We want a studio condenser microphone for people who record voice and instruments at home, sold complete with its shock mount and pop filter. Now they buy three things from three makers and none of them fit well. You speak into the side of it. It should favour the front, reject the back, and run on ordinary 48 V phantom power through a standard three-pin male XLR (IEC 61076-2-103). It needs a pad switch and a low-cut switch on the body. Make it white, since it'll be on camera.

It has to fit stands with either a 5/8"-27 or a 3/8"-16 thread, and work standing up or hanging upside down from a boom, so give it at least 200 degrees of tilt. The tilt must hold 1 N·m. Keep it under 140 mm wide, 300 mm tall with the filter right up, and 750 g all in, because cheap boom arms droop. Desk thumps mustn't get through: the mount should bounce below 20 Hz, with 8 mm of sideways movement before anything knocks. The filter needs 30 mm of height adjustment and has to stay where it's put. People will shove it, so 20 N at its top edge shouldn't break anything. The microphone must come out of the mount by hand.

We'll make 20,000 a year, and I'd like the complete set to cost us about $70. We're a metal and plastics parts shop that does its own assembly. Two limits to plan around: our press takes only plain sheet, and one die can't carry more than about 600 punches.

## Design

**What the brief asks of the structure**

The microphone, cradle and nut will weigh about 0.5 kg. Two loads size the mount.

- Tilt: about 0.6 kg hangs from the swivel, with its centre about 90 mm away, which gives 0.53 N·m. Sliding the filter at 6 N, 123 mm from the pivot, adds 0.74. I design for 1.3 N·m, above the 1 asked.
- Filter: 20 N at the top edge, 187 mm above its guide when raised, bends the stem with 3.7 N·m.

**Keeping thumps out**

1. *Hang the microphone inside a ring.* A rubber foot would be smaller. But a 40 mm foot soft enough for 20 Hz resists tipping with only about 0.8 N·m per radian, so on a level boom the microphone would droop about 30 degrees. Cords hooked to a cradle at two heights, about 60 mm apart, resist tipping far better.

2. *Four loops of 2.5 mm elastic cord.* Each goes from a hook at the cradle's foot, once round the ring, to a hook at its top. That makes 16 legs of about 0.19 N/mm vertically, or 3 N/mm in all: 12 Hz under 0.5 kg. A loop isn't threaded through the ring, so a spare goes on by hand.

3. *A ring 126.6 mm across.* Its 104 mm bore leaves up to 23 mm round the 58 mm cradle. The nearest obstacle is the filter's stem, 11 mm from the cradle.

4. *Glass-filled nylon for cradle and ring.* Machined metal would add mass and cost. Moulding gives windows, hooks and cord seats in one shot, which serves the $70.

**Letting go by hand**

5. *A captive nut under the cradle.* It pulls the microphone's M22 x 1 connector stub down, squeezing a rubber pad by 0.3 mm. The pad's spring keeps the thread tight. The cable plugs in through the nut. A clamp round the body would mark the paint. Eight turns free the microphone.

**Holding the angle**

6. *A tongue between two fibre washers in a fork.* An M6 bolt at 800 N, with friction of 0.3 at a mean radius of 7 mm on two faces, holds 800 × 0.3 × 0.007 × 2 = 3.4 N·m. That takes about 1 N·m on the wing knob. The fork lets the ring swing through 255 degrees.

7. *Both stand threads.* The socket has a 5/8"-27 brass insert; a bought adapter turns it into 3/8"-16.

**A filter that stays put**

8. *Carry it on the ring.* A gooseneck would need its own clamp and wouldn't follow the tilt. An 8.5 mm stem runs in a rigid eye of 8.7 bore, whose back is lengthened to a trough of 20 mm. A silicone bush presses it against the back of the eye for friction. A key in the eye's side runs in a slot along the stem, so the filter turns only about 4 degrees each way. Free to turn, it would leave the cradle just 44.7 × cos 25° − 4 − 29.1 = 7.4 mm at 25 degrees when fully lowered, and touch the head just past 50.

9. *Steel for the lower stem.* The 3.7 N·m makes 62 MPa in a plain 8.5 mm rod, and about 80 beside the key's slot if the push comes from the side. That is little for steel, but the 62 alone is close to what I allow in glass-filled nylon. The full rod reaches above the slot, because the nylon round its tang is 1.5 mm thick, no more than the slot is deep. The rod's tang reaches up through the moulded neck to the frame.

10. *Expanded aluminium for the screen.* It has over 2,000 openings, far beyond one of our dies, so it is bought from the roll. Its slanted strands turn the breath aside.

**Hearing the front**

11. *One 34 mm capsule.* A 6 µm gilded polyester film stands 40 µm in front of a drilled brass backplate. Over a 23 mm active area, less 90 holes, that is about 73 pF. The plate is lapped flush with its holder, so the spacer alone sets the gap.

12. *A delayed way in from behind.* Sound from the back reaches the film through six vents, felt and 24 through holes. The aim is to match the 83 µs it needs round the capsule, so that it cancels.

13. *A silicone isolator with an oblong waist.* It holds the capsule's flat post and keeps it facing front.

**A body that is also the shield**

14. *A steel strip bent to a U carries everything.* Boards, stub and head are fitted in the open, then a sleeve slides over. The sleeve is 45 mm brass tube with a 1.5 mm wall; boring it from bar would turn 87 % of the metal into chips. A ring screwed on the stub clamps it against the head ring. Contact faces are masked from paint, so head, sleeve and chassis join into one screen.

15. *Woven cloth for the head's side, pierced sheet for its top.* The side has 75 × 24 = 1,800 openings, three times what a die holds, so tinned wire cloth is bought and curled. The domed top can't be pressed from cloth here. It is drawn from 0.4 mm brass and pierced with 284 holes.

16. *Switches on the upper board.* Black sliders reach out through two notches in the sleeve, with 2 mm of travel.

**Making it at 20,000 a year**

- Injection moulding: cradle, ring, socket, knob, filter frame and back ring in PA6-GF30; grip in PC-ABS; sliders and bracket in ABS; capsule holder in PBT-GF30. They need draft, coring and slides for windows and fork.
- Turning, brass C360: stub, nut bush, backplate and the base, head and cap rings. Threads need reliefs or run-outs.
- Sawing, boring and milling: sleeve, from stock tube.
- Pressing: chassis in S355 steel; top grille, clamp ring and felt cover in brass C260. Webs stay wider than the sheet is thick.
- Cold heading: stem core, whose slot is then milled.
- Etching and reflow soldering: the two FR4 boards.
- Compression moulding: isolator and stem bush, with shallow undercuts that strip.
- Die cutting: felt, foam, rubber pad and fibre washers. The polyester films are cut by laser.
- Bought: XLR insert, switches, cord, ferrules, mesh, inserts, adapter and fasteners.

**Putting it together**

1. Fit the stem bush and fibre washers to the ring, then socket, bolt, washer, knob and adapter.
2. Press the grip on the nut bush; fit it to the cradle with shim and snap ring; stick in the pad.
3. Crimp the cords into loops and hang the cradle.
4. Bond the backplate in its holder and lap both. Add felt and cover, then spacer, film and clamp ring.
5. Solder the stub into the chassis; add XLR insert, main board, switch board, bracket, isolator and capsule, and solder the wires.
6. Solder grilles and rings, paint them, push in the foam, and screw the head on.
7. Slide the sleeve up and tighten the base ring.
8. Screw the microphone into the cradle. Glue the filter together and push it into its eye, with the slot over the key.

**Check against the brief**

- Width under 140 mm: met, 126.6.
- Height under 300 mm: met, 270 with the filter about to leave its guide.
- Mass under 750 g: met, about 650.
- Tilt of 200 degrees, holding 1 N·m: met, 255 degrees and 3.4 N·m with the knob tight.
- Bounce below 20 Hz: to be tested; 12 Hz calculated.
- 8 mm of free movement: met with the microphone upright, 11, as the key keeps the filter facing it; to be tested when tilted. Tilted forward, it sags on its cords toward the filter, so the room left there must still be measured.
- 30 mm of filter height: met, 38 with the guide fully engaged. Staying put: to be tested.
- 20 N on the filter: to be tested, also at a corner, where 20 N × 56 mm = 1.1 N·m puts about 320 N, or 45 MPa, on the key. The nylon guide is the critical place; with the filter up, the swivel should slip first under a push from the back, perhaps from the front, but not from the side.
- Out by hand: met.
- Stand threads and XLR: met.
- 48 V supply: to be tested; 0.16 W is 3.3 mA.
- Front pickup, pad and low cut: to be tested.
- White: met outside, except for the black sliders, grey fibre washers and bare metal details.
- $70: not costed. Moulded mount parts, stock tube, roll mesh and bought switches serve it.

Trade-offs I accept: the base ring has no lock. The filter lifts out if pulled past its range, and once its stem is above the key it can be turned until it touches the head. About 50 N on the ring is estimated to bring its nylon to the allowed stress.  The pierced top looks slightly different from the woven side. Fingers have only 6.5 mm between knob and ring.

design.py (build123d, millimetres) builds the pieces and their assembly, and ends with product, the parts list, where each made piece names the folder of its shop programs. Its other words: bodies: what moves as one, the first standing still; joins: how the copies of a body hold; joints: a tree, each at 0 in the pose drawn; after: joints that move first; holds_by: the pair that keeps a setting, or hand, or load; flexible: thin and springy; stops: copies that meet at the end of a range; cables: drawn only; order: each copy with the way it comes from, and how far; show: about six seconds of the product at work; stands: false if it is held, hung or bolted down; mounted: what a wall, door or bench holds; comes_out: pulls right out; flexes: a piece that bends as the hinge; slings: cloth or cord fast to two bodies; in_place: wound, tied or threaded where it sits; yearly: how many are made in a year; spec: the ratings, loads, sizes and flows of such a product; turn: leaves its place by turning. Part 1 of 2:

FILE: design.py
"""Side-address condenser microphone in an elastic shock mount, with pop filter."""
from math import hypot, radians, sqrt, tan

from build123d import *
from build123d.topology.shape_core import SkipClean


# Heights above the underside of the nut
CRADLE_Z, RING_Z, HEAD_Z, CAP_Z, POP_Z = 22.5, 53.5, 125.5, 184, 158.5

# Cradle
CRADLE_H, CRADLE_BEVEL = 66.5, 4.5
CRADLE_RADII = (26.8, 28.2, 29.1, 27.3)  # bottom edge, lower crease, upper crease, top edge
CRADLE_MOUTH_R, CRADLE_FLOOR_R, SKIRT_H, FLOOR_T, FLOOR_FILLET = 25.8, 25, 3.5, 2, 0.8
WINDOW_W, WINDOW_Z0, WINDOW_Z1, WINDOW_R = 27, 10.5, 55.5, 4.5
CORNERS, HOOK_ANGLE, HOOK_SLOT = (45, 135, 225, 315), 9, 2
PAD_D, PAD_BORE, PAD_T, PAD_SQUEEZE = 40, 33, 2, 0.3  # 50 Shore A, under the nut's 280 N
FLOOR_Z = CRADLE_Z + SKIRT_H + FLOOR_T

# Outer ring and cords
RING_R, RING_RIM, RING_UP, RING_DOWN, RING_CREST_R = 63.3, 2.8, 6, 3.7, 53.5
RING_UNDER = ((54.5, -2.4), (57.3, -2.4), (58.6, 0))  # radius and height of the steps below the rim; level for the coring
FRONT_RIB, FRONT_RIB_R = (3, 6.5, 3), 56.5
RING_BORE_R, WEB_Y, ARM_W, ARM_DOWN, ARM_POCKET_Y = 52, 47, 11, 8, 63.5
CORING_D, CORING_R, CORING_TOP, CORING_ANGLES = 2.4, 55.8, 1.3, (3.5, 17.5, 24, 30, 36, 42)  # from below, clear of the cords' seats
SEAT_ANGLE, SEAT_W, SEAT_R, CORD_D = 10.5, 5, 58.8, 2.5
CORD_WRAP = ((60, 1.4, -2.5, 3), (60, 0.9, 2.6, 2), (53.9, 0.3, 7, 2), (50.9, 0, 7, 1.8), (50.9, -1, -4.7, 1.8),
             (54, -1.5, -4.7, 3), (62.4, -1.2, -2.3, 3), (62.4, -0.2, 4.3, 4))  # round the ring: radius, sideways, height, bend
FERRULE_R, FERRULE_L, FERRULE_T, FERRULE_PITCH = 16.5, 5, 3.1, 2.6
FERRULE_Z = CRADLE_Z + SKIRT_H - FERRULE_T / 2  # the cord holds it against the cradle's floor

# Retaining nut
GRIP_R, GRIP_H, GRIP_BAND_Z, GRIP_RIBS, NECK_D = 18.4, 19.5, 17, 48, 24
BUSH_Z, BUSH_BORE, BUSH_THREAD_L = 13.5, 21, 9.5
FLANGE_D, FLANGE_T, JOURNAL_D, JOURNAL_H = 29, 1.5, 26, 5
GROOVE_D, GROOVE_W, SHIM_T = 25.2, 1.3, 0.5  # groove for a snap ring SW 26
BUSH_SHOULDER = CRADLE_Z + SKIRT_H - BUSH_Z
BUSH_H = BUSH_SHOULDER + JOURNAL_H
GROOVE_Z = BUSH_SHOULDER + FLOOR_T + SHIM_T + 0.2

# Swivel
PIVOT_Y, LUG_R, TONGUE_T, CHEEK_T, BOLT_HOLE = 78, 10, 8.5, 3.5, 6.5
FRICTION_D, FRICTION_BORE, FRICTION_T, HUB_D, HUB_H = 19, 9.2, 1, 9, 0.6
FORK_GAP = TONGUE_T + 2 * FRICTION_T
FORK_X = FORK_GAP / 2 + CHEEK_T
SOCKET_D, SOCKET_L, FORK_DEPTH, INSERT_D, INSERT_L = 24, 32, 13.5, 18.5, 12
STAND_D, STAND_PITCH, ADAPTER_L = 15.875, 25.4 / 27, 10  # stand thread 5/8"-27 UNS
KNOB_L, KNOB_D, KNOB_SPAN, KNOB_FLOOR, WASHER_T = 24, 14.5, 28, 3, 1.6
BOLT_D, BOLT_PITCH, BOLT_L, HEX_AF, HEX_DEPTH = 6, 1, 30, 10, 3
TILT = (-217, 38)

# Pop filter
POP_R, POP_W, POP_CORNER, POP_RIM, NECK_BLEND = 66.3, 112, 22, 5.5, 22
STEM_D, STEM_TOP, NECK_END, STEM_END = 8.5, 75, 86.5, 141
TANG_D, TANG_TOP, STEM_SEAM = 5.5, 66, 87  # the stem's lower part is a steel rod, with its tang in the neck
SLOT_W, SLOT_DEPTH, SLOT_TOP, EYE_KEY_W, EYE_KEY_GAP = 3, 1.5, 89.7, 2.6, 0.25  # a key in the eye keeps the filter from turning
SCREEN_PITCH, SCREEN_HOLE = (2.5, 3.7), (1.6, 2.4)
SCREEN_T, SCREEN_SLANT, SCREEN_INSET, SCREEN_BORDER = 0.8, 30, 2.9, 4.8
POP_Y, POP_T, POP_LIP, BACK_T, BACK_INSET = -44.7, 8, 2, 2, 1.9
CORE = Pos(Y=-TANG_TOP) * Rot(X=90)

# Guide for the stem
EYE_D, EYE_BORE, EYE_UP, TROUGH_W, TROUGH_L = 17, 8.7, 5.2, 7.5, 20
LINING_W, LINING_T, LINING_H, LINING_LIP, LINING_SQUEEZE = 4, 2.4, 6.4, 1.2, 0.4
EYE = Pos(0, POP_Y, (EYE_UP - RING_DOWN) / 2)
LINING = EYE * Pos(Y=LINING_SQUEEZE - STEM_D / 2) * Plane.YZ.location

# Body
BODY_D, SWITCH_ANGLES, NOTCH_W, NOTCH_H, NOTCH_R = 45, (-135, -45), 7, 4.5, 1
TUBE_WALL, SLEEVE_BORE, SLEEVE_SEATS = 1.5, 43, (3, 16)  # bored so deep at foot and head
SPIGOT_R = SLEEVE_BORE / 2 - 0.1
BASE_FLANGE, BASE_WEB, BASE_H, BASE_HUB_D, RECESS_D, RECESS_H = 2.8, 4.8, 8.5, 26, 33, 2
SPANNER_R, SPANNER_D, SPANNER_DEPTH = 19, 2.5, 2.5  # holes for a pin spanner, 3 N m
KEY_ANGLE, KEY_D, KEY_HOLE, KEY_L, KEY_Z = 90, 3, 2.97, 8, -2.2
BASE_Z = FLOOR_Z + PAD_T - PAD_SQUEEZE
SLEEVE_L = HEAD_Z - BASE_Z - BASE_FLANGE
NOTCHES = [(angle, NOTCH_W) for angle in SWITCH_ANGLES] + [(KEY_ANGLE, KEY_D + 0.2)]

# Connector stub, from its mouth
STUB_Z, STUB_D, STUB_BORE, COLLAR_D, COLLAR_Z, STUB_L = 2, 20, 14, 29, 42, 44
THREAD_D, THREAD_PITCH, THREAD_FROM, THREAD_TO, RELIEF_D, RELIEF_W = 22, 1, 21, 37, 20, 2.5
XLR_BORE, XLR_FACE, XLR_SEAT, XLR_SCREW_Z = 15.9, 15, 24, 17.5  # male XLR shell, IEC 61076-2-103
XLR_PINS, LATCH_D, LATCH_Z, LATCH_W = ((0, -3.81), (0, 3.81), (-3.81, 0)), 17.5, 2, 3
KEYWAY_W, KEYWAY_R, KEYWAY_L, RUNOUT_D, RUNOUT_Z = 2.5, 8.9, 13, 18, 11
SINK_HOLE, SINK_D, SUNK_HEAD_D = 2.2, 4.8, 4.48  # for ISO 10642 M2
SINK_DEPTH = (SINK_D - SUNK_HEAD_D) / 2

# Chassis
SHEET_T, BEND_R, RAIL_X, RAIL_W, CHASSIS_H, FOOT_D = 2, 1.6, 18.6, 8, 77.5, COLLAR_D
TAB_END, TAB_W, SCREW_X, HEAD_SCREW_Z, KEYHOLE_W = 9, 7, 12, 114, 20.4
CHASSIS_Z = STUB_Z + COLLAR_Z - SHEET_T
TAB_Y = RAIL_W / 2 + 0.5 + BEND_R + SHEET_T

# Boards and switches
BOARD_T, BOARD_HOLE, HEAD_BOARD_D = 1.6, 2.2, 36
MAIN_W, MAIN_H, MAIN_Z, MAIN_HOLES = 32, 56, 79, (2 * SCREW_X, 46)
WIRE_PITCH, WIRE_ROW, CAPSULE_PADS = 3.6, 25, ((-11.2, 10), (8, 11))
SWITCH_R, SWITCH_SIZE, LEVER, LEVER_Z, THROW, SHUTTER_BACK, SHUTTER_H = 15, (3.6, 9, 3.5), 1.5, 2, 2, 18.9, 3.9
HEAD_BOARD_Z = CHASSIS_Z + CHASSIS_H
DECK_Z = HEAD_BOARD_Z + BOARD_T

# Head
HEAD_R, BAND_H, CAP_H, CAP_BAND, CAP_TOP_R = 24.25, 12.5, 9, 4, 22.5
GRILLE_R, MESH_WIRE, MESH_HOLE, MESH_COLUMNS, MESH_ROWS = 23, 0.5, 1.4, 75, 24
MESH_PITCH = MESH_WIRE + MESH_HOLE
DOME_R, DOME_H, DOME_T, DOME_CROWN, DOME_SHOULDER, DOME_HOLE = 20.75, 7, 0.4, 2.2, 2.5, 1.2
HEAD_SKIRT, HEAD_BORE_R, HEAD_LEDGE, HEAD_ROOM_R, SLIDER_GAP = 15, 18.5, 2.5, 21.5, 14
RAIL_SEAT_X, RAIL_SEAT_R = RAIL_X + 0.2, 5  # flats in the bore; the head board holds each rail within 0.15
GRILLE_SEAT, CAP_SEAT, DOME_SEAT, CAP_BORE_R, SOLDER_GAP, LINER_T, SEAM_ANGLE = 4, 3, 5.5, 19.5, 0.05, 1.5, 1.5
GRILLE_Z = HEAD_Z + BAND_H - GRILLE_SEAT
GRILLE_H = CAP_Z + CAP_SEAT - GRILLE_Z
CAPSULE_Z = (HEAD_Z + BAND_H + CAP_Z) / 2
LINER_R = GRILLE_R - 2 * MESH_WIRE

# Capsule and its support
CAPSULE_D, ACTIVE_D, HOLDER_BORE, GAP, FILM_T, FILM_TENSION, HOOP_D = 34, 23, 21.5, 0.04, 0.006, 70, 60  # tension in N/m
PLATE_D, PLATE_T, PLATE_HOLE, BLIND_DEPTH, PLATE_RINGS = 24, 4, 1.1, 3.3, (2.4, 4.3, 6.2, 8.1, 10)
SECTORS, THROUGH = 6, ((2, 1), (3, 0), (5, 1), (5, 3))  # ring and place of each sector's through holes
BOSS_D, BOSS_H, BOSS_THREAD_L, BOSS_DRILL_L = 4.5, 1.2, 3.6, 4.6
FELT_T, COVER_T, VENTS, VENT_D, VENT_R = 1.5, 1, 6, 1.5, PLATE_RINGS[3]
CLAMP_T, CLAMP_SCREWS, CLAMP_R, CLAMP_HOLE = 1, 8, 14.3, 2
TAG_R, TAG_W, TAG_HOLE = 18, 4.2, 1
FILM_TAG, PLATE_TAG = [Rot(Z=angle) * Pos(X=TAG_R) for angle in (-135, -45)]
HOLDER_T = PLATE_T + BOSS_H
PLATE_SEAT = HOLDER_T / 2 - PLATE_T
BRACKET_RADII, BRACKET_H, BRACKET_WALL, BRACKET_SLOT = (8.5, 7.8), 16, 1.6, (8.6, 6)
ISOLATOR_D, ISOLATOR_LIP, ISOLATOR_SQUEEZE, POST_W, POST_T = 11.5, 2.5, 0.4, 5, 3


def turned(*points, mode=Mode.ADD):
    """Revolves an outline of (radius, height) about Z, in the part that is being built."""
    with BuildSketch(Plane.XZ) as outline:
        Polygon(*points)
    revolve(outline.sketch, Axis.Z, mode=mode)


def tube(d, bore, height):
    with BuildPart() as part:
        with BuildSketch():
            Circle(d / 2)
            if bore:
                Circle(bore / 2, mode=Mode.SUBTRACT)
        extrude(amount=height)
    return part.part


def circles(part, radius):
    return part.edges().filter_by(GeomType.CIRCLE).filter_by(lambda edge: abs(edge.radius - radius) < 0.15)


def top_rim(part):
    return part.edges().group_by(Axis.Z)[-1].sort_by(SortBy.RADIUS)[-1]


def radial(angle, r, z):
    """A place whose +Z points away from the axis."""
    return Rot(Z=angle) * Location((r, 0, z), (0, 90, 0))


def at_corners(*angles):
    return Locations(*[Rot(0, 0, corner + side * angle) for corner in CORNERS for side in (-1, 1) for angle in angles])


# ---------------------------------------------------------------- shock mount

def window():
    """The room of one bevelled window of the cradle, toward +X."""
    def outline(wider, lower, higher, r, radius, flat=False):
        w, z0, z1, k = WINDOW_W / 2 + wider, WINDOW_Z0 - lower, WINDOW_Z1 + higher, r * (1 - sqrt(0.5))
        half = [(w - r, z0), (w - k, z0 + k), (w, z0 + r), (w, z1 - r), (w - k, z1 - k), (w - r, z1)]
        p, q = ([(radius if flat else sqrt(radius**2 - y**2), side * y, z) for y, z in half] for side in (1, -1))
        with BuildLine() as line:
            for s in (p, q):
                ThreePointArc(s[:3]), Line(s[2:4]), ThreePointArc(s[3:])
            for a, b in ((p[0], q[0]), (p[5], q[5])):
                Line(a, b) if flat else ThreePointArc(a, (radius, 0, a[2]), b)
        return line.wire()
    return Solid.make_loft([outline(-0.5, -0.7, -0.7, WINDOW_R, 18, True), outline(0, 0, 0, WINDOW_R, 26.4),
                            outline(5.3, 3.8, 2.5, 9, 29.6), outline(7, 5.5, 4, 9, 60, True)], ruled=True)


def make_cradle():
    heights = (0, CRADLE_BEVEL, CRADLE_H - CRADLE_BEVEL, CRADLE_H)
    with BuildPart() as slot:  # it pinches the cord, and its floor falls the way the cord runs
        with BuildSketch(Plane.YZ.offset(23.5)):
            Polygon((-HOOK_SLOT / 2, -2.3), (HOOK_SLOT / 2, -2.3), (HOOK_SLOT / 2 + 0.4, 4), (-HOOK_SLOT / 2 - 0.4, 4))
            fillet(vertices().group_by(Axis.Y)[0], 0.8)
        extrude(amount=7, dir=(1, 0, -0.33))
    with BuildPart() as cradle:
        hole = JOURNAL_D / 2 + 0.25
        turned(*zip(CRADLE_RADII, heights), (CRADLE_MOUTH_R, CRADLE_H), (CRADLE_FLOOR_R, SKIRT_H + FLOOR_T),
               (hole + 0.05, SKIRT_H + FLOOR_T), (hole, SKIRT_H), (CRADLE_FLOOR_R + 0.1, SKIRT_H), (CRADLE_FLOOR_R + 0.2, 0))
        fillet(circles(cradle, CRADLE_FLOOR_R).filter_by_position(Axis.Z, SKIRT_H, SKIRT_H + FLOOR_T), FLOOR_FILLET)
        with at_corners(HOOK_ANGLE), Locations(Pos(Z=CRADLE_H), Rot(X=180)):
            add(slot, mode=Mode.SUBTRACT)
        with PolarLocations(0, 4):
            add(window(), mode=Mode.SUBTRACT)
    return cradle.part


def make_outer_ring():
    with BuildPart() as seat:
        for z, r, w in ((-0.5, SEAT_R + 0.1, SEAT_W), (2, SEAT_R - 0.1, SEAT_W + 0.3), (RING_UP + 0.5, 53.2, SEAT_W + 0.8)):
            with BuildSketch(Plane.XY.offset(z)), Locations((r, 0)):
                Rectangle(15, w, align=(Align.MIN, Align.CENTER))
        loft(ruled=True)
    with BuildPart() as ring:
        with BuildSketch(Plane.XZ) as section:
            with BuildLine():
                under = Polyline((RING_CREST_R, RING_UP), (RING_BORE_R + 0.1, RING_UP), (RING_BORE_R, 0), (RING_BORE_R + 0.1, -RING_DOWN),
                                 (RING_CREST_R, -RING_DOWN), *RING_UNDER, (RING_R, 0), (RING_R - 0.05, RING_RIM))
                SagittaArc(under @ 1, under @ 0, 0.4)
            make_face()
            fillet(section.vertices().group_by(Axis.X)[1], 0.7)
        revolve(axis=Axis.Z)
        with at_corners(SEAT_ANGLE):
            add(seat, mode=Mode.SUBTRACT)
        with BuildSketch(), Locations((0, -FRONT_RIB_R)):
            Rectangle(*FRONT_RIB[:2])
        extrude(amount=-FRONT_RIB[2], taper=8)
        with BuildSketch(mode=Mode.PRIVATE) as eye, Locations((0, POP_Y)):  # eye for the pop filter
            Circle(EYE_D / 2)
            Rectangle(EYE_D - 3, 8.3, align=(Align.CENTER, Align.MAX))
        for height in (EYE_UP, -RING_DOWN):
            extrude(eye.sketch, height, taper=1)
        with BuildSketch(mode=Mode.PRIVATE) as trough, Locations((0, POP_Y + 2)):  # it lengthens the guide behind the stem
            RectangleRounded(TROUGH_W, EYE_D / 2 - 1.5, 1, align=(Align.CENTER, Align.MIN))
        for side in (-1, 1):
            extrude(trough.sketch, EYE.position.Z + side * TROUGH_L / 2, taper=1)
        with Locations(EYE):
            Hole(EYE_BORE / 2)
        with Locations((STEM_D / 2 - SLOT_DEPTH + EYE_KEY_GAP, POP_Y, 0)):  # key for the stem's slot
            Box(2.5, EYE_KEY_W, 2 * RING_DOWN, align=(Align.MIN, Align.CENTER, Align.CENTER))
        with BuildSketch(LINING):  # seat of the stem bush
            Rectangle(LINING_T + LINING_LIP, TROUGH_L, align=(Align.MAX, Align.CENTER))
            with Locations((-LINING_T, 0)):
                Rectangle(LINING_LIP, LINING_H, align=(Align.MAX, Align.CENTER), mode=Mode.SUBTRACT)
        extrude(amount=LINING_W / 2 + 0.2, both=True, mode=Mode.SUBTRACT)
        with BuildSketch(mode=Mode.PRIVATE) as arm:  # arm and tongue of the swivel
            tip, end = TONGUE_T / 2 - 0.5, PIVOT_Y - LUG_R / 2
            Polygon((-ARM_W / 2, RING_BORE_R + 1), (ARM_W / 2, RING_BORE_R + 1), (tip, end), (-tip, end))
        for height in (RING_UP - 0.2, -ARM_DOWN):
            extrude(arm.sketch, height, taper=1)
        with BuildSketch(Plane.YZ):  # the arm deepens toward the tongue
            Polygon((RING_BORE_R, -RING_DOWN), (RING_BORE_R, -ARM_DOWN), (end, -ARM_DOWN), (CORING_R, -RING_DOWN))
        extrude(amount=ARM_W, both=True, mode=Mode.SUBTRACT)
        with BuildSketch():  # a web spreads the arm's load
            Circle(RING_CREST_R)
            split(bisect_by=Plane.ZX.offset(WEB_Y))
        extrude(amount=-RING_DOWN, taper=1)
        with Locations(Location((0, PIVOT_Y, 0), (0, 90, 0))):
            Cylinder(LUG_R, TONGUE_T)
            Cylinder(HUB_D / 2, TONGUE_T + 2 * HUB_H)
            Cone(BOLT_HOLE / 2, BOLT_HOLE / 2 + 0.05, TONGUE_T + 2 * HUB_H, mode=Mode.SUBTRACT)
            with PolarLocations(LUG_R / 2 + BOLT_HOLE / 4, 6, 30):  # coring; the washers cover it and turn with it
                Cone(CORING_D / 2 - 0.1, CORING_D / 2, TONGUE_T, mode=Mode.SUBTRACT)
        with BuildSketch(Plane.XY.offset(-ARM_DOWN)), Locations((0, ARM_POCKET_Y)), GridLocations(0, 6, 1, 2):
            SlotOverall(3.6, CORING_D, rotation=90)
        extrude(amount=ARM_DOWN + CORING_TOP, taper=1, mode=Mode.SUBTRACT)
        with at_corners(*CORING_ANGLES), Locations((CORING_R, 0, (CORING_TOP - ARM_DOWN) / 2)):
            Cone(CORING_D / 2, CORING_D / 2 - 0.2, ARM_DOWN + CORING_TOP, mode=Mode.SUBTRACT)
    return ring.part


def cord_path():
    """From the ferrule round the bottom hook, once round the ring, over the top hook, and back the same way."""
    hook, top = CRADLE_MOUTH_R - 1.1, CRADLE_Z + CRADLE_H
    half = [(HOOK_ANGLE, hook - 0.8, 0.3, FERRULE_Z, 1.4), (HOOK_ANGLE, 27.8, 0, CRADLE_Z + 2.6, 3),
            *[(SEAT_ANGLE, r, v, RING_Z + z, bend) for r, v, z, bend in CORD_WRAP],
            (HOOK_ANGLE, 28.8, 0, top - 2.9, 3), (HOOK_ANGLE, hook, 0.3, top - 1.4, 1.4)]
    out = [Vector(r, v, z - RING_Z).rotate(Axis.Z, angle) for angle, r, v, z, _ in half]
    points = [*[Vector(FERRULE_R + x, FERRULE_PITCH / 2, out[0].Z) for x in (0, FERRULE_L + 1.1)], *out]
    bends = [row[4] for row in [half[0], *half]]
    return FilletPolyline(points + [Vector(p.X, -p.Y, p.Z) for p in points[::-1]], radius=bends + bends[::-1]).wire()


def make_cord():
    """Crimped into a loop on the bench, then hooked on below, passed round the ring and between its own legs, and hooked on above.
    Drawn as fitted: stretched by a quarter, it pulls with 3 N, and the microphone swings below 14 Hz."""
    path = cord_path()
    with BuildPart() as cord:
        with BuildSketch(Plane(path @ 0, z_dir=path % 0)):
            Circle(CORD_D / 2)
        sweep(path=path)
    return cord.part


def make_ferrule():
    """Drawn as crimped on both ends of the cord, which lie side by side."""
    with BuildPart() as ferrule:
        with BuildSketch():
            SlotCenterToCenter(FERRULE_PITCH, FERRULE_T)
            with GridLocations(FERRULE_PITCH, 0, 2, 1):
                Circle(0.4 * CORD_D, mode=Mode.SUBTRACT)
        extrude(amount=FERRULE_L)
    return ferrule.part


def make_friction_washer():
    return tube(FRICTION_D, FRICTION_BORE, FRICTION_T)


def make_seat_pad():
    return tube(PAD_D, PAD_BORE, PAD_T)


def make_stem_bush():
    """It lines only the front of the rigid eye, and hooks over it. Its 40 Shore A press the stem into the trough, where it slides at about 6 N."""
    back, h = -LINING_T - LINING_LIP, LINING_H / 2
    with BuildPart() as bush:
        with BuildSketch():
            Polygon((0, 0), (0, h), (-0.8, h + LINING_LIP), (back, h + LINING_LIP), (back, h), (-LINING_T, h), (-LINING_T, 0))
            mirror(about=Plane.XZ)
        extrude(amount=LINING_W / 2, both=True)
    return bush.part

def make_nut_bush():
    flange, thread = BUSH_SHOULDER - FLANGE_T, BUSH_H - BUSH_THREAD_L
    with BuildPart() as bush:
        turned((BUSH_BORE / 2, 0), (NECK_D / 2, 0), (NECK_D / 2, flange), (FLANGE_D / 2, flange), (FLANGE_D / 2, BUSH_SHOULDER),
               (JOURNAL_D / 2, BUSH_SHOULDER), (JOURNAL_D / 2, BUSH_H), (THREAD_D / 2, BUSH_H), (THREAD_D / 2, thread), (BUSH_BORE / 2, thread))
        chamfer([top_rim(bush), circles(bush, NECK_D / 2).sort_by(Axis.Z)[0]], 0.3)
        with Locations((0, 0, GROOVE_Z)):
            add(tube(FLANGE_D, GROOVE_D, GROOVE_W), mode=Mode.SUBTRACT)
    return bush.part


def make_nut_grip():
    with BuildPart() as rib:
        for x, z, r in ((-0.25, 1, 1.05), (0, GRIP_BAND_Z, 1.2)):
            with BuildSketch(Pos(x, 0, z)):
                Circle(r)
        loft()
    with BuildPart() as grip:
        bore = NECK_D / 2 - 0.055  # pressed on the bush's knurl
        turned((15.9, 0), (GRIP_R - 0.4, 0), (GRIP_R, GRIP_BAND_Z), (GRIP_R - 0.05, GRIP_H), (NECK_D / 2, GRIP_H),
               (bore, BUSH_Z), (13.9, BUSH_Z), (14, GRIP_BAND_Z), (15.6, GRIP_BAND_Z))
        with PolarLocations(GRIP_R - 0.8, GRIP_RIBS):
            add(rib)
        turned((16.6, 0), (21, 0), (21, 10), mode=Mode.SUBTRACT)
        fillet([top_rim(grip), *(circles(grip, r).sort_by(Axis.Z)[-1] for r in (14, 15.6))], 0.5)
    return grip.part

def fork_slot():
    """Its draft and its flared mouth lead the washers in."""
    foot = FORK_GAP / 2
    half = [(foot, -FORK_DEPTH), (foot + 0.2, LUG_R - 2), (foot + 0.9, LUG_R + 0.5), (foot + 1.2, 4 * LUG_R)]
    with BuildPart() as slot:
        with BuildSketch(Plane.XZ):
            Polygon(*half, *[(-x, z) for x, z in half[::-1]])
            fillet(vertices().group_by(Axis.Y)[0], 0.8)
        extrude(amount=LUG_R + 2, both=True)
    return slot.part


def make_stand_socket():
    """The pivot is the X axis; the bolt bends the fork's cheeks onto the friction washers."""
    r, seat, roof = INSERT_D / 2, INSERT_L - SOCKET_L, -FORK_DEPTH - 3
    with BuildPart() as socket:
        with BuildSketch(Plane.YZ):
            Circle(LUG_R)
            Polygon((-9.9, -1.4), (-7.5, roof - 1.5), (7.5, roof - 1.5), (9.9, -1.4))
        extrude(amount=FORK_X, both=True, taper=1.5)
        turned((0, -SOCKET_L), (SOCKET_D / 2, -SOCKET_L), (SOCKET_D / 2, roof - 1), (SOCKET_D / 2 - 3, roof + 2), (0, roof + 2.5))
        turned((0, -SOCKET_L), (r, -SOCKET_L), (r, seat), (r - 1.9, seat), (r - 2, roof - 1), (r - 3, roof), (0, roof), mode=Mode.SUBTRACT)
        add(fork_slot(), mode=Mode.SUBTRACT)
        with BuildSketch(Plane.YZ.offset(FORK_X)):  # the bolt's head is pressed into this collar
            Circle(LUG_R - 2)
        extrude(amount=HEX_DEPTH, taper=3)
        with BuildSketch(Plane.YZ.offset(FORK_X)):
            RegularPolygon(HEX_AF / 2 + 0.1, 6, major_radius=False)
            with PolarLocations(HEX_AF / 2 + 0.3, 6, 30):  # crush ribs, with a ridge that gives
                RegularPolygon(0.5, 4, mode=Mode.SUBTRACT)
        extrude(amount=HEX_DEPTH, mode=Mode.SUBTRACT)
        with Locations(Rot(Y=90), Rot(Y=-90)):
            Cone(BOLT_HOLE / 2 - 0.05, BOLT_HOLE / 2 + 0.05, FORK_X, align=(Align.CENTER, Align.CENTER, Align.MIN), mode=Mode.SUBTRACT)
    return socket.part


def make_wing_knob():
    with BuildPart() as knob:
        turned((0, 0), (KNOB_D / 2 - 0.3, 0), (KNOB_D / 2, KNOB_L), (0, KNOB_L))
        for z, span, thickness in ((10, 12, 3), (17, KNOB_SPAN - 0.4, 3.2), (KNOB_L, KNOB_SPAN, 3.6)):  # wings
            with BuildSketch(Plane.XY.offset(z)):
                RectangleRounded(span, thickness, 0.8)
        loft(ruled=True)
        turned((0, 0), (BOLT_HOLE / 2, 0), (BOLT_HOLE / 2, KNOB_FLOOR), (3.8, KNOB_FLOOR + 1), (4.4, KNOB_L), (0, KNOB_L), mode=Mode.SUBTRACT)
        add(Pos(Z=KNOB_FLOOR) * make_knob_nut(), mode=Mode.SUBTRACT)  # moulded in
    return knob.part


def make_stand_insert():
    return tube(INSERT_D, STAND_D, INSERT_L)  # without its knurl


def make_thread_adapter():
    """5/8"-27 outside, 3/8"-16 inside, with a collar and a coin slot."""
    with BuildPart() as adapter:
        add(tube(STAND_D, 9.525, ADAPTER_L))
        add(tube(19, 9.525, -2.5))
        with Locations((0, 0, -2.5)):
            Box(20, 2, 3, mode=Mode.SUBTRACT)
    return adapter.part


# ---------------------------------------------------------------- pop filter

def pop_outline(inset):
    with BuildSketch() as outline:
        Circle(POP_R - inset)
        Rectangle(POP_W - 2 * inset, 3 * POP_R, mode=Mode.INTERSECT)
        fillet(outline.vertices(), POP_CORNER - inset)
    return outline.sketch


def make_stem_core():
    # Drawn without the knurl on its tang
    shoulder, end = STEM_SEAM - TANG_TOP, STEM_END - TANG_TOP
    with BuildPart() as rod:
        with BuildSketch(Plane.XZ) as outline:
            Polygon((0, 0), (TANG_D / 2, 0), (TANG_D / 2, shoulder), (STEM_D / 2, shoulder), (STEM_D / 2, end), (0, end))
            fillet(outline.vertices().group_by(Axis.X)[1], 0.6)
            fillet(outline.vertices().group_by(Axis.X)[-1].sort_by(Axis.Y)[-1], 1.8)
        revolve(axis=Axis.Z)
        with BuildSketch(Plane.YZ.offset(STEM_D / 2 - SLOT_DEPTH)):  # slot for the eye's key, open at the stem's foot
            SlotCenterPoint((0, end), (0, SLOT_TOP - TANG_TOP), SLOT_W)
        extrude(amount=STEM_D, mode=Mode.SUBTRACT)
    return rod.part


def make_pop_frame():
    """It faces +Z, with the stem toward -Y."""
    front = POP_T / 2
    with BuildPart() as frame:
        with BuildSketch() as face:
            add(pop_outline(0))
            Rectangle(STEM_D - 0.2, NECK_END + 8, align=(Align.CENTER, Align.MAX))
            fillet(face.vertices().group_by(Axis.Y)[1], NECK_BLEND)
        extrude(amount=front, taper=1)
        fillet(frame.edges().group_by(Axis.Z)[-1], 1.2)
        with BuildSketch(Plane.YZ):  # the flat neck runs out into the round stem
            with BuildLine():
                ramp = TangentArc((-STEM_TOP - 2, front), (-NECK_END, 0), tangent=(-1, 0))
                Polyline(ramp @ 1, (-STEM_END, 0), (-STEM_END, POP_T), ramp @ 0)
            make_face()
        extrude(amount=STEM_D, both=True, mode=Mode.SUBTRACT)
        loft([Pos(Z=z) * pop_outline(inset) for z, inset in ((0, POP_RIM), (POP_LIP, POP_RIM - 0.05), (front, POP_RIM / 2))],
             ruled=True, mode=Mode.SUBTRACT)
        mirror(about=Plane.XY)
        with BuildSketch() as stem:
            Polygon((0, -STEM_SEAM), (STEM_D / 2, -STEM_SEAM), (STEM_D / 2, -STEM_TOP), (0, -STEM_TOP))
            fillet(stem.vertices().group_by(Axis.X)[-1].sort_by(Axis.Y)[-1], 4)
        revolve(axis=Axis.Y)
        add(CORE * make_stem_core(), mode=Mode.SUBTRACT)  # moulded in
        with BuildSketch(Plane.XY.offset(-front)):  # coring beside the rod
            for side in (-1, 1):
                SlotCenterPoint((side * 7.3, -POP_R - 2), (side * 9.5, -POP_R), 2.4)
        extrude(amount=POP_T - 3, taper=1, mode=Mode.SUBTRACT)
        for inset, depth in ((BACK_INSET - 0.1, BACK_T), (SCREEN_INSET - 0.3, BACK_T + SCREEN_T)):
            extrude(Pos(Z=-front) * pop_outline(inset), depth, taper=1, mode=Mode.SUBTRACT)
    return frame.part


def make_pop_back_ring():
    with BuildPart() as ring:
        extrude(pop_outline(BACK_INSET), BACK_T, taper=1)
        extrude(Pos(Z=BACK_T) * pop_outline(POP_RIM), -BACK_T, taper=1, mode=Mode.SUBTRACT)
    return ring.part


def make_pop_screen():
    """One sheet of expanded metal, whose slanted strands turn the breath aside."""
    # Drawn with flat strands and a plain border
    field, (px, py), (w, h) = pop_outline(SCREEN_BORDER).face(), SCREEN_PITCH, SCREEN_HOLE
    nx, ny = int(POP_W / px), int(2 * POP_R / py)
    centres = [(i * px / 2, j * py / 2) for j in range(-ny, ny + 1) for i in range(-nx, nx + 1) if (i + j) % 2 == 0]
    diamond = Polygon((-w / 2, 0), (0, -h / 2), (w / 2, 0), (0, h / 2)).wire()
    mesh = Face(pop_outline(SCREEN_INSET).wire(), [Pos(centre) * diamond for centre in filter(field.is_inside, centres)])
    strand = Vector(SCREEN_T * tan(radians(SCREEN_SLANT)), 0, SCREEN_T)
    with BuildPart() as screen:
        extrude(Pos(X=-strand.X / 2) * mesh, strand.length, strand.normalized(), clean=False)
    return screen.part


# ---------------------------------------------------------------- body

def make_stub():
    r, major = STUB_D / 2, THREAD_D / 2
    with BuildPart() as stub:
        turned((XLR_BORE / 2, 0), (r - 0.3, 0), (r, 0.3), (r, THREAD_FROM - 1), (major, THREAD_FROM), (major, COLLAR_Z), (COLLAR_D / 2, COLLAR_Z),
               (COLLAR_D / 2, STUB_L), (STUB_BORE / 2, STUB_L), (STUB_BORE / 2, XLR_SEAT), (XLR_BORE / 2, XLR_SEAT))
        add(Pos(Z=THREAD_TO) * tube(COLLAR_D, RELIEF_D, RELIEF_W), mode=Mode.SUBTRACT)
        add(Pos(Z=LATCH_Z) * tube(LATCH_D, 0, LATCH_W), mode=Mode.SUBTRACT)  # for the plug's latch and key
        Box(KEYWAY_R, KEYWAY_W, KEYWAY_L, align=(Align.MIN, Align.CENTER, Align.MIN), mode=Mode.SUBTRACT)
        add(Pos(Z=RUNOUT_Z) * tube(RUNOUT_D, 0, LATCH_W), mode=Mode.SUBTRACT)  # the keyway runs out here
        with Locations(radial(0, r, XLR_SCREW_Z)):
            CounterSinkHole(SINK_HOLE / 2, SINK_D / 2, 3, 90)
    return stub.part


def chassis_threads():
    """The mouths of the M2 holes for main board, head board and head ring."""
    main = [Pos(0, -TAB_Y, MAIN_Z - CHASSIS_Z) * Rot(X=90) * hole for hole in GridLocations(*MAIN_HOLES, 2, 2)]
    return main + [Pos(side * SCREW_X, 0, CHASSIS_H) for side in (-1, 1)] + [radial(a, RAIL_X, HEAD_SCREW_Z - CHASSIS_Z) for a in (0, 180)]


def make_chassis():
    """One strip, bent to a U: a foot for the stub, two rails, and tabs for the boards."""
    x, radius, half = RAIL_X - SHEET_T / 2, BEND_R + SHEET_T / 2, SHEET_T / 2
    with BuildPart() as chassis:
        with BuildSketch(Plane.XZ):
            with BuildLine():
                FilletPolyline((0, half), (x, half), (x, CHASSIS_H - half), (TAB_END, CHASSIS_H - half), radius=radius)
            trace(line_width=SHEET_T)
        extrude(amount=RAIL_W / 2, both=True)
        with BuildSketch(*[Plane.XY.offset(MAIN_Z - CHASSIS_Z + side * MAIN_HOLES[1] / 2) for side in (-1, 1)]):
            with BuildLine():
                FilletPolyline((x, 0), (x, half - TAB_Y), (TAB_END, half - TAB_Y), radius=radius)
            trace(line_width=SHEET_T)
        extrude(amount=TAB_W / 2, both=True)
        fillet(chassis.edges().filter_by_position(Axis.X, TAB_END - 0.1, TAB_END + 0.1).group_by(SortBy.LENGTH)[0], BEND_R)
        mirror(about=Plane.YZ)
        add(tube(FOOT_D, 0, SHEET_T))
        Hole(THREAD_D / 2 + SOLDER_GAP, SHEET_T)
        Box(KEYHOLE_W, FOOT_D, SHEET_T, align=(Align.CENTER, Align.MIN, Align.MIN), mode=Mode.SUBTRACT)  # lets the stub's relief in
        with Locations(*chassis_threads()):
            Hole(1, SHEET_T)
    return chassis.part


def make_sleeve():
    with BuildPart() as sleeve:
        add(tube(BODY_D, BODY_D - 2 * TUBE_WALL, SLEEVE_L))
        chamfer(circles(sleeve, BODY_D / 2), 0.3)
        for z, depth in zip((0, SLEEVE_L), SLEEVE_SEATS):
            with Locations((0, 0, z)):
                Hole(SLEEVE_BORE / 2, depth)
        for angle, width in NOTCHES:
            with BuildSketch(Plane.YZ.rotated((0, 0, angle))), Locations((0, SLEEVE_L)):
                RectangleRounded(width, 2 * NOTCH_H, NOTCH_R)
            extrude(amount=BODY_D, mode=Mode.SUBTRACT)
    return sleeve.part


def make_base_ring():
    r = BODY_D / 2
    with BuildPart() as ring:
        turned((RECESS_D / 2, 0), (r - 0.3, 0), (r, 0.3), (r, BASE_FLANGE), (SPIGOT_R, BASE_FLANGE), (SPIGOT_R, BASE_WEB),
               (BASE_HUB_D / 2, BASE_WEB), (BASE_HUB_D / 2, BASE_H), (THREAD_D / 2, BASE_H), (THREAD_D / 2, RECESS_H), (RECESS_D / 2, RECESS_H))
        with PolarLocations(SPANNER_R, 2):
            Hole(SPANNER_D / 2, SPANNER_DEPTH)
    return ring.part


def make_xlr_insert():
    # Drawn without its solder cups and the earth tab under the screw
    height = XLR_SEAT - XLR_FACE
    with BuildPart() as insert:
        add(tube(XLR_BORE - 0.1, 0, height))
        with BuildSketch(Plane.XY.offset(-11)), Locations(*XLR_PINS):
            Circle(1.2)
        extrude(amount=11 + height + 4)
        fillet(insert.edges().group_by(Axis.Z)[0], 1)
        with Locations(radial(0, XLR_BORE / 2, XLR_SCREW_Z - XLR_FACE)):
            Hole(1, 5.5)
    return insert.part


def make_main_board():
    with BuildPart() as board:
        with BuildSketch():
            Rectangle(MAIN_W, MAIN_H)
            with GridLocations(*MAIN_HOLES, 2, 2):
                Circle(BOARD_HOLE / 2, mode=Mode.SUBTRACT)
        extrude(amount=BOARD_T)
    return board.part


def make_head_board():
    with BuildPart() as board:
        add(tube(HEAD_BOARD_D, 0, BOARD_T))
        with GridLocations(2 * SCREW_X, 0, 2, 1):
            Hole(BOARD_HOLE / 2)
    return board.part


def make_switch():
    with BuildPart() as switch:
        Box(*SWITCH_SIZE, align=(Align.CENTER, Align.CENTER, Align.MIN))
        with Locations((SWITCH_SIZE[0] / 2, 0, LEVER_Z)):
            Box(4, LEVER + THROW, LEVER + 0.1, mode=Mode.SUBTRACT)
    return switch.part


def make_switch_lever():
    with BuildPart() as lever:
        Box(4, LEVER, LEVER)
    return lever.part


def make_slider():
    """Z points away from the microphone's axis; the curved shutter closes the notch from behind."""
    back, foot = SHUTTER_BACK, SWITCH_R + SWITCH_SIZE[0] / 2 + 0.2
    with BuildPart() as slider:
        with BuildSketch(Plane.XY.offset(back)):
            Rectangle(NOTCH_W + THROW + 1.4, SHUTTER_H)
        extrude(amount=2, taper=1)
        Cylinder(SLEEVE_BORE / 2 - 0.8, 10, rotation=(90, 0, 0), mode=Mode.INTERSECT)
        with BuildSketch(Plane.XY.offset(back), mode=Mode.PRIVATE) as nub:
            RectangleRounded(NOTCH_W - THROW - 1.2, 3, 0.9)
        extrude(nub.sketch, BODY_D / 2 + 0.9 - back, taper=1)
        fillet(slider.edges().group_by(Axis.Z)[-1], 0.4)
        extrude(nub.sketch, foot - back, taper=1)
        with BuildSketch(Plane.XY.offset(foot)):
            Rectangle(LEVER + 0.05, LEVER + 0.05)
            with PolarLocations(LEVER / 2 + 0.13, 4):  # crush ribs grip the lever
                Circle(0.3, mode=Mode.SUBTRACT)
        extrude(amount=1.8, mode=Mode.SUBTRACT)
    return slider.part


# ---------------------------------------------------------------- head

def make_head_ring():
    seat, seat_r = BAND_H - GRILLE_SEAT, GRILLE_R + SOLDER_GAP
    with BuildPart() as ring:
        turned((HEAD_R, 0), (HEAD_R, BAND_H), (seat_r, BAND_H), (seat_r, seat), (HEAD_ROOM_R, seat), (HEAD_ROOM_R, HEAD_LEDGE),
               (HEAD_BORE_R, HEAD_LEDGE), (HEAD_BORE_R, -HEAD_SKIRT), (SPIGOT_R, -HEAD_SKIRT), (SPIGOT_R, 0))
        chamfer([top_rim(ring), circles(ring, SPIGOT_R).sort_by(Axis.Z)[0]], 0.3)
        with BuildSketch(), Locations(*[Rot(Z=angle) * Pos(X=SPIGOT_R) for angle in SWITCH_ANGLES]):  # room for the sliders
            Rectangle(10, SLIDER_GAP)
        extrude(amount=-HEAD_SKIRT, mode=Mode.SUBTRACT)
        with BuildSketch():
            RectangleRounded(2 * RAIL_SEAT_X, RAIL_W + 2 * RAIL_SEAT_R, RAIL_SEAT_R)
        extrude(amount=HEAD_SKIRT, both=True, mode=Mode.SUBTRACT)
        with Locations(*[radial(angle, SPIGOT_R, HEAD_SCREW_Z - HEAD_Z) for angle in (0, 180)]):
            CounterSinkHole(SINK_HOLE / 2, SINK_D / 2, 3, 90)
        with Locations(radial(KEY_ANGLE, SPIGOT_R, KEY_Z)):
            Hole(KEY_HOLE / 2, 4)
    return ring.part


def make_grille():
    """A strip of wire cloth, curled by hand. Its seam at the back is open until it is soldered, so it springs into the rings' seats."""
    # Drawn as a lattice with plain borders, without the weave
    arc = (360 - SEAM_ANGLE) / MESH_COLUMNS
    with BuildPart() as column:
        with BuildSketch(Plane.XZ.rotated((0, 0, -arc / 2))), Locations((LINER_R, 0)):
            Rectangle(2 * MESH_WIRE, GRILLE_H, align=Align.MIN)
        revolve(axis=Axis.Z, revolution_arc=arc)
        with BuildSketch(Plane.YZ), Locations((0, CAPSULE_Z - GRILLE_Z)), GridLocations(0, MESH_PITCH, 1, MESH_ROWS):
            Rectangle(MESH_HOLE, MESH_HOLE)
        extrude(amount=HEAD_R, mode=Mode.SUBTRACT)
    with BuildPart() as grille, SkipClean(), PolarLocations(0, MESH_COLUMNS, 90 + (SEAM_ANGLE + arc) / 2, 360 - SEAM_ANGLE):
        add(column, clean=False)
    return grille.part


def make_cap_ring():
    upper, lower = DOME_R + SOLDER_GAP, GRILLE_R + SOLDER_GAP
    with BuildPart() as ring:
        turned((HEAD_R - 0.3, 0), (HEAD_R, 0.3), (HEAD_R, CAP_BAND), (CAP_TOP_R, CAP_H), (upper, CAP_H), (upper, DOME_SEAT),
               (CAP_BORE_R, DOME_SEAT), (CAP_BORE_R, CAP_SEAT), (lower, CAP_SEAT), (lower, 0))
    return ring.part


def dome(inset):
    with BuildPart() as part:
        with BuildSketch(Plane.XZ) as outline:
            with BuildLine():
                crown = TangentArc((0, DOME_H - inset), (DOME_R - inset, DOME_H - DOME_CROWN - 0.8 * inset), tangent=(1, 0))
                Polyline(crown @ 1, (DOME_R - inset, 0), (0, 0), crown @ 0)
            make_face()
            fillet(outline.vertices().sort_by(Axis.Y)[-2], DOME_SHOULDER - inset)
        revolve(axis=Axis.Z)
    return part.part


def dome_holes():
    grid = [(k + 0.5) * MESH_PITCH for k in range(-10, 10)]
    return [(x, y) for x in grid for y in grid if hypot(x, y) < DOME_R - DOME_SHOULDER]


def make_top_grille():
    with BuildPart() as top:
        add(dome(0))
        add(dome(DOME_T), mode=Mode.SUBTRACT)
        with BuildSketch(), Locations(*dome_holes()):
            Rectangle(DOME_HOLE, DOME_HOLE)
        extrude(amount=DOME_H + 1, mode=Mode.SUBTRACT)
    return top.part


def make_wind_liner():
    return tube(2 * LINER_R, 2 * (LINER_R - LINER_T), GRILLE_H - LINER_T)


def make_top_liner():
    return tube(2 * LINER_R, 0, LINER_T)


# ---------------------------------------------------------------- capsule

def bracket_room():
    roof = BRACKET_H - BRACKET_WALL
    with BuildPart() as room:
        turned((0, 0), (BRACKET_RADII[0] - BRACKET_WALL, 0), (BRACKET_RADII[1] - BRACKET_WALL, roof), (0, roof))
        fillet(circles(room, BRACKET_RADII[1] - BRACKET_WALL), 0.4)
        with BuildSketch(Plane.XY.offset(roof)):
            SlotOverall(*BRACKET_SLOT)
        extrude(amount=BRACKET_WALL)
    return room.part


def make_bracket():
    with BuildPart() as bracket:
        with BuildSketch():
            SlotCenterToCenter(2 * SCREW_X, 6)
        extrude(amount=BRACKET_WALL, taper=2)
        turned((0, 0), (BRACKET_RADII[0], 0), (BRACKET_RADII[1], BRACKET_H), (0, BRACKET_H))
        fillet(bracket.edges().group_by(Axis.Z)[-1], 1.5)
        add(bracket_room(), mode=Mode.SUBTRACT)
        with GridLocations(2 * SCREW_X, 0, 2, 1):
            Hole(BOARD_HOLE / 2)
    return bracket.part


def make_isolator():
    """Its oblong waist in the bracket and its slot for the flat post aim the capsule at the front."""
    with BuildPart() as isolator:
        with Locations((0, 0, -ISOLATOR_LIP), (0, 0, BRACKET_WALL)):
            add(tube(ISOLATOR_D, 0, ISOLATOR_LIP))
        ends = isolator.edges().group_by(Axis.Z)
        fillet(ends[0] + ends[-1], 0.6)
        with BuildSketch():
            SlotOverall(*[size + ISOLATOR_SQUEEZE for size in BRACKET_SLOT])
        extrude(amount=BRACKET_WALL)
        with BuildSketch():
            RectangleRounded(POST_W - ISOLATOR_SQUEEZE, POST_T - ISOLATOR_SQUEEZE, 0.5)
        extrude(amount=ISOLATOR_D, both=True, mode=Mode.SUBTRACT)
    return isolator.part

def clamp_screws():
    return PolarLocations(CLAMP_R, CLAMP_SCREWS, 180 / CLAMP_SCREWS)


def make_capsule_holder():
    """It faces +Z; the flat post toward -Y has a collar and a barb for the isolator."""
    r, face, post = CAPSULE_D / 2, HOLDER_T / 2, POST_W / 2
    collar = DECK_Z + BRACKET_H + ISOLATOR_LIP - CAPSULE_Z
    barb = collar - 2 * ISOLATOR_LIP - BRACKET_WALL
    with BuildPart() as holder:
        turned((HOLDER_BORE / 2 + 0.05, -face), (r - 0.05, -face), (r, 0), (r - 0.05, face), (PLATE_D / 2 + 0.15, face),
               (PLATE_D / 2 + 0.08, PLATE_SEAT), (HOLDER_BORE / 2, PLATE_SEAT))
        with BuildSketch():
            Polygon((0, 1 - r), (0, barb - 2.5), (post - 0.6, barb - 2.5), (post + 0.6, barb - 0.5), (post + 0.6, barb), (post, barb), (post, 1 - r))
            mirror(about=Plane.YZ)
        extrude(amount=POST_T / 2, both=True)
        with Locations((0, collar, 0)):
            Box(POST_W + 3, 1.5, HOLDER_T, align=(Align.CENTER, Align.MIN, Align.CENTER))
        with clamp_screws():
            Cone(0.68, 0.72, HOLDER_T, mode=Mode.SUBTRACT)
        with BuildSketch(Plane.XY.offset(-face)), PolarLocations(CLAMP_R, CLAMP_SCREWS):  # coring between the screws
            SlotOverall(6, 1.8, rotation=90)
        extrude(amount=face - 0.1, taper=2, mode=Mode.SUBTRACT)
    return holder.part


def sector_holes(through):
    return [Vector(r, 0, PLATE_T).rotate(Axis.Z, 360 / SECTORS * k / ring)
            for ring, r in enumerate(PLATE_RINGS, 1) for k in range(ring) if ((ring, k) in THROUGH) == through]

def make_backplate():
    """It is bonded on the holder's ledge and lapped flush with it, so that the spacer alone sets the gap. The boss is its terminal."""
    thread, tip = BOSS_THREAD_L - BOSS_H, BOSS_DRILL_L - BOSS_H
    with BuildPart() as plate:
        add(tube(PLATE_D, 0, PLATE_T))
        add(tube(BOSS_D, 0, -BOSS_H))
        turned((0, -BOSS_H), (1, -BOSS_H), (1, thread), (0.8, thread), (0.8, tip - 0.3), (0, tip), mode=Mode.SUBTRACT)  # M2
        for through, depth in ((True, PLATE_T), (False, BLIND_DEPTH)):
            with PolarLocations(0, SECTORS), Locations(*sector_holes(through)):
                Hole(PLATE_HOLE / 2, depth)
    return plate.part


def make_damping_felt():
    """Wool felt SAE F-10, 100 kPa s/m2 when the cover has squeezed it to the boss's height."""
    return tube(HOLDER_BORE, BOSS_D, FELT_T)


def solder_tag(place, root_r):
    with BuildSketch() as tag, Locations(place):
        SlotCenterPoint(((root_r - TAG_R) / 2, 0), (0, 0), TAG_W)
        Circle(TAG_HOLE / 2, mode=Mode.SUBTRACT)
    return tag.sketch


def make_felt_cover():
    """Sound from behind has no way in but the vents and the felt. These and the backplate's holes delay it
    by the 83 us that it takes round the capsule, so that it cancels. The lead is soldered on before the cover is fitted."""
    with BuildPart() as cover:
        with BuildSketch():
            Circle(PLATE_D / 2)
            add(solder_tag(PLATE_TAG, PLATE_D / 2))
        extrude(amount=COVER_T)
        Hole(BOARD_HOLE / 2)
        with PolarLocations(VENT_R, VENTS):
            Hole(VENT_D / 2)
    return cover.part


def capsule_layer(bore, thickness):
    with BuildPart() as layer:
        add(tube(CAPSULE_D, bore, thickness))
        with clamp_screws():
            Hole(CLAMP_HOLE / 2)
    return layer.part


def make_spacer():
    return capsule_layer(ACTIVE_D, GAP)


def make_diaphragm():
    """A larger film is stretched on a hoop to FILM_TENSION. The clamp ring is bonded to its gold side with conductive epoxy,
    and only then is the film trimmed to the ring. The ring keeps the tension; brass and film swell alike with heat."""
    return capsule_layer(0, FILM_T)


def make_clamp_ring():
    with BuildPart() as ring:
        add(capsule_layer(ACTIVE_D, CLAMP_T))
        extrude(solder_tag(FILM_TAG, CAPSULE_D / 2 - 1), CLAMP_T)
    return ring.part


# ---------------------------------------------------------------- standard parts

def make_pan_screw(d, length, head_d, head_h):
    with BuildPart() as screw:
        turned((0, -length), (d / 2, -length), (d / 2, 0), (head_d / 2, 0), (head_d / 2, head_h), (0, head_h))
        fillet(screw.edges().group_by(Axis.Z)[-1], head_h / 2)
        with Locations((0, 0, head_h)), PolarLocations(0, 2, 0, 180):
            Box(d, d / 4, head_h, mode=Mode.SUBTRACT)
    return screw.part


def make_sunk_screw():
    with BuildPart() as screw:
        turned((0, -6), (1, -6), (1, -1.24), (2.24, 0), (0, 0))
        with BuildSketch():
            RegularPolygon(0.65, 6, major_radius=False)
        extrude(amount=-0.8, mode=Mode.SUBTRACT)
    return screw.part


def make_bolt():
    with BuildPart() as bolt:
        with BuildSketch():
            RegularPolygon(HEX_AF / 2, 6, major_radius=False)
        extrude(amount=4)
        add(tube(BOLT_D, 0, -BOLT_L))
    return bolt.part


def make_knob_nut():
    with BuildPart() as nut:
        with BuildSketch():
            RegularPolygon(HEX_AF / 2, 6, major_radius=False)
            Circle(BOLT_D / 2, mode=Mode.SUBTRACT)
        extrude(amount=5.2)
    return nut.part


def make_washer():
    return tube(12, 6.4, WASHER_T)


def make_shim():
    return tube(31, JOURNAL_D + 0.2, SHIM_T)


def make_key_pin():
    return tube(KEY_D, 0, KEY_L)


def make_snap_ring():
    with BuildPart() as ring:
        add(tube(GROOVE_D + 2 * 1.75, GROOVE_D, 1.2))
        Box(GROOVE_D, 2, 3, align=(Align.MIN, Align.CENTER, Align.CENTER), mode=Mode.SUBTRACT)
    return ring.part


FRONT = Rot(X=90)  # turns a piece's +Z toward the singer
PIVOT = Pos(0, PIVOT_Y, RING_Z)
POP = Pos(0, POP_Y, POP_Z) * FRONT
POP_BACK = POP * Pos(Z=-POP_T / 2)
CAPSULE = Pos(Z=CAPSULE_Z) * FRONT
FILM = CAPSULE * Pos(Z=HOLDER_T / 2 + GAP)
COVER = CAPSULE * Pos(Z=-HOLDER_T / 2 - COVER_T)
STUB = Pos(Z=STUB_Z) * Rot(Z=90)
MAIN = Pos(0, -TAB_Y, MAIN_Z) * FRONT
KNOB = PIVOT * Pos(X=-FORK_X - WASHER_T) * Rot(0, -90, 90)
SWITCHES = [Rot(Z=angle) * Pos(SWITCH_R, 0, DECK_Z) for angle in SWITCH_ANGLES]
LEVERS = [place * Pos(0, side * THROW / 2, LEVER_Z) for place, side in zip(SWITCHES, (-1, 1))]

if __name__ == "__main__":
    cord, ferrule, friction_washer = make_cord(), make_ferrule(), make_friction_washer()
    switch, lever, slider, sunk_screw = make_switch(), make_switch_lever(), make_slider(), make_sunk_screw()
    board_screw, bracket_screw, capsule_screw = make_pan_screw(2, 4, 4, 1.6), make_pan_screw(2, 6, 4, 1.6), make_pan_screw(1.7, 6, 3.2, 1.4)
    assembly = Compound(children=[
        PIVOT * make_stand_socket(),  # Stand socket-1
        PIVOT * Pos(Z=-SOCKET_L) * make_stand_insert(),  # Stand insert-1
        PIVOT * Pos(Z=-SOCKET_L) * make_thread_adapter(),  # Thread adapter-1
        *[PIVOT * Rot(Y=turn) * Pos(Z=TONGUE_T / 2) * friction_washer for turn in (-90, 90)],  # Friction washer
        PIVOT * Pos(X=FORK_X) * Rot(0, 90, 90) * make_bolt(),  # Bolt-1
        KNOB * Pos(Z=-WASHER_T) * make_washer(),  # Washer-1
        KNOB * make_wing_knob(),  # Wing knob-1
        KNOB * Pos(Z=KNOB_FLOOR) * make_knob_nut(),  # Knob nut-1
        Pos(Z=RING_Z) * make_outer_ring(),  # Outer ring-1
        Pos(Z=RING_Z) * LINING * make_stem_bush(),  # Stem bush-1
        *[Pos(Z=RING_Z) * Rot(Z=corner) * cord for corner in CORNERS],  # Cord
        *[radial(corner, FERRULE_R, FERRULE_Z) * Rot(Z=90) * ferrule for corner in CORNERS],  # Ferrule
        Pos(Z=CRADLE_Z) * make_cradle(),  # Cradle-1
        Pos(Z=FLOOR_Z) * make_seat_pad(),  # Seat pad-1
        Pos(Z=BUSH_Z) * make_nut_bush(),  # Nut bush-1
        Pos() * make_nut_grip(),  # Nut grip-1
        Pos(Z=FLOOR_Z) * make_shim(),  # Shim-1
        Pos(Z=BUSH_Z + GROOVE_Z) * make_snap_ring(),  # Snap ring-1
        POP * make_pop_frame(),  # Pop frame-1
        POP * CORE * make_stem_core(),  # Stem core-1
        POP_BACK * Pos(Z=BACK_T) * make_pop_screen(),  # Pop screen-1
        POP_BACK * make_pop_back_ring(),  # Pop back ring-1
        Pos(Z=CHASSIS_Z) * make_chassis(),  # Chassis-1
        STUB * make_stub(),  # Stub-1
        STUB * Pos(Z=XLR_FACE) * make_xlr_insert(),  # XLR insert-1
        STUB * radial(0, STUB_D / 2 - SINK_DEPTH, XLR_SCREW_Z) * sunk_screw,  # Sunk screw-1
        *[radial(angle, SPIGOT_R - SINK_DEPTH, HEAD_SCREW_Z) * sunk_screw for angle in (180, 0)],  # Sunk screw
        MAIN * make_main_board(),  # Main board-1
        *[MAIN * hole * Pos(Z=BOARD_T) * board_screw for hole in GridLocations(*MAIN_HOLES, 2, 2)],  # Board screw
        Pos(Z=HEAD_BOARD_Z) * make_head_board(),  # Head board-1
        *[Pos(side * SCREW_X, 0, DECK_Z + BRACKET_WALL) * bracket_screw for side in (-1, 1)],  # Bracket screw
        *[place * switch for place in SWITCHES],  # Switch
        *[place * Pos(X=SWITCH_SIZE[0] / 2) * lever for place in LEVERS],  # Switch lever
        *[place * Pos(X=-SWITCH_R) * Plane.YZ.location * slider for place in LEVERS],  # Slider
        Pos(Z=DECK_Z) * make_bracket(),  # Bracket-1
        Pos(Z=DECK_Z + BRACKET_H - BRACKET_WALL) * make_isolator(),  # Isolator-1
        CAPSULE * make_capsule_holder(),  # Capsule holder-1
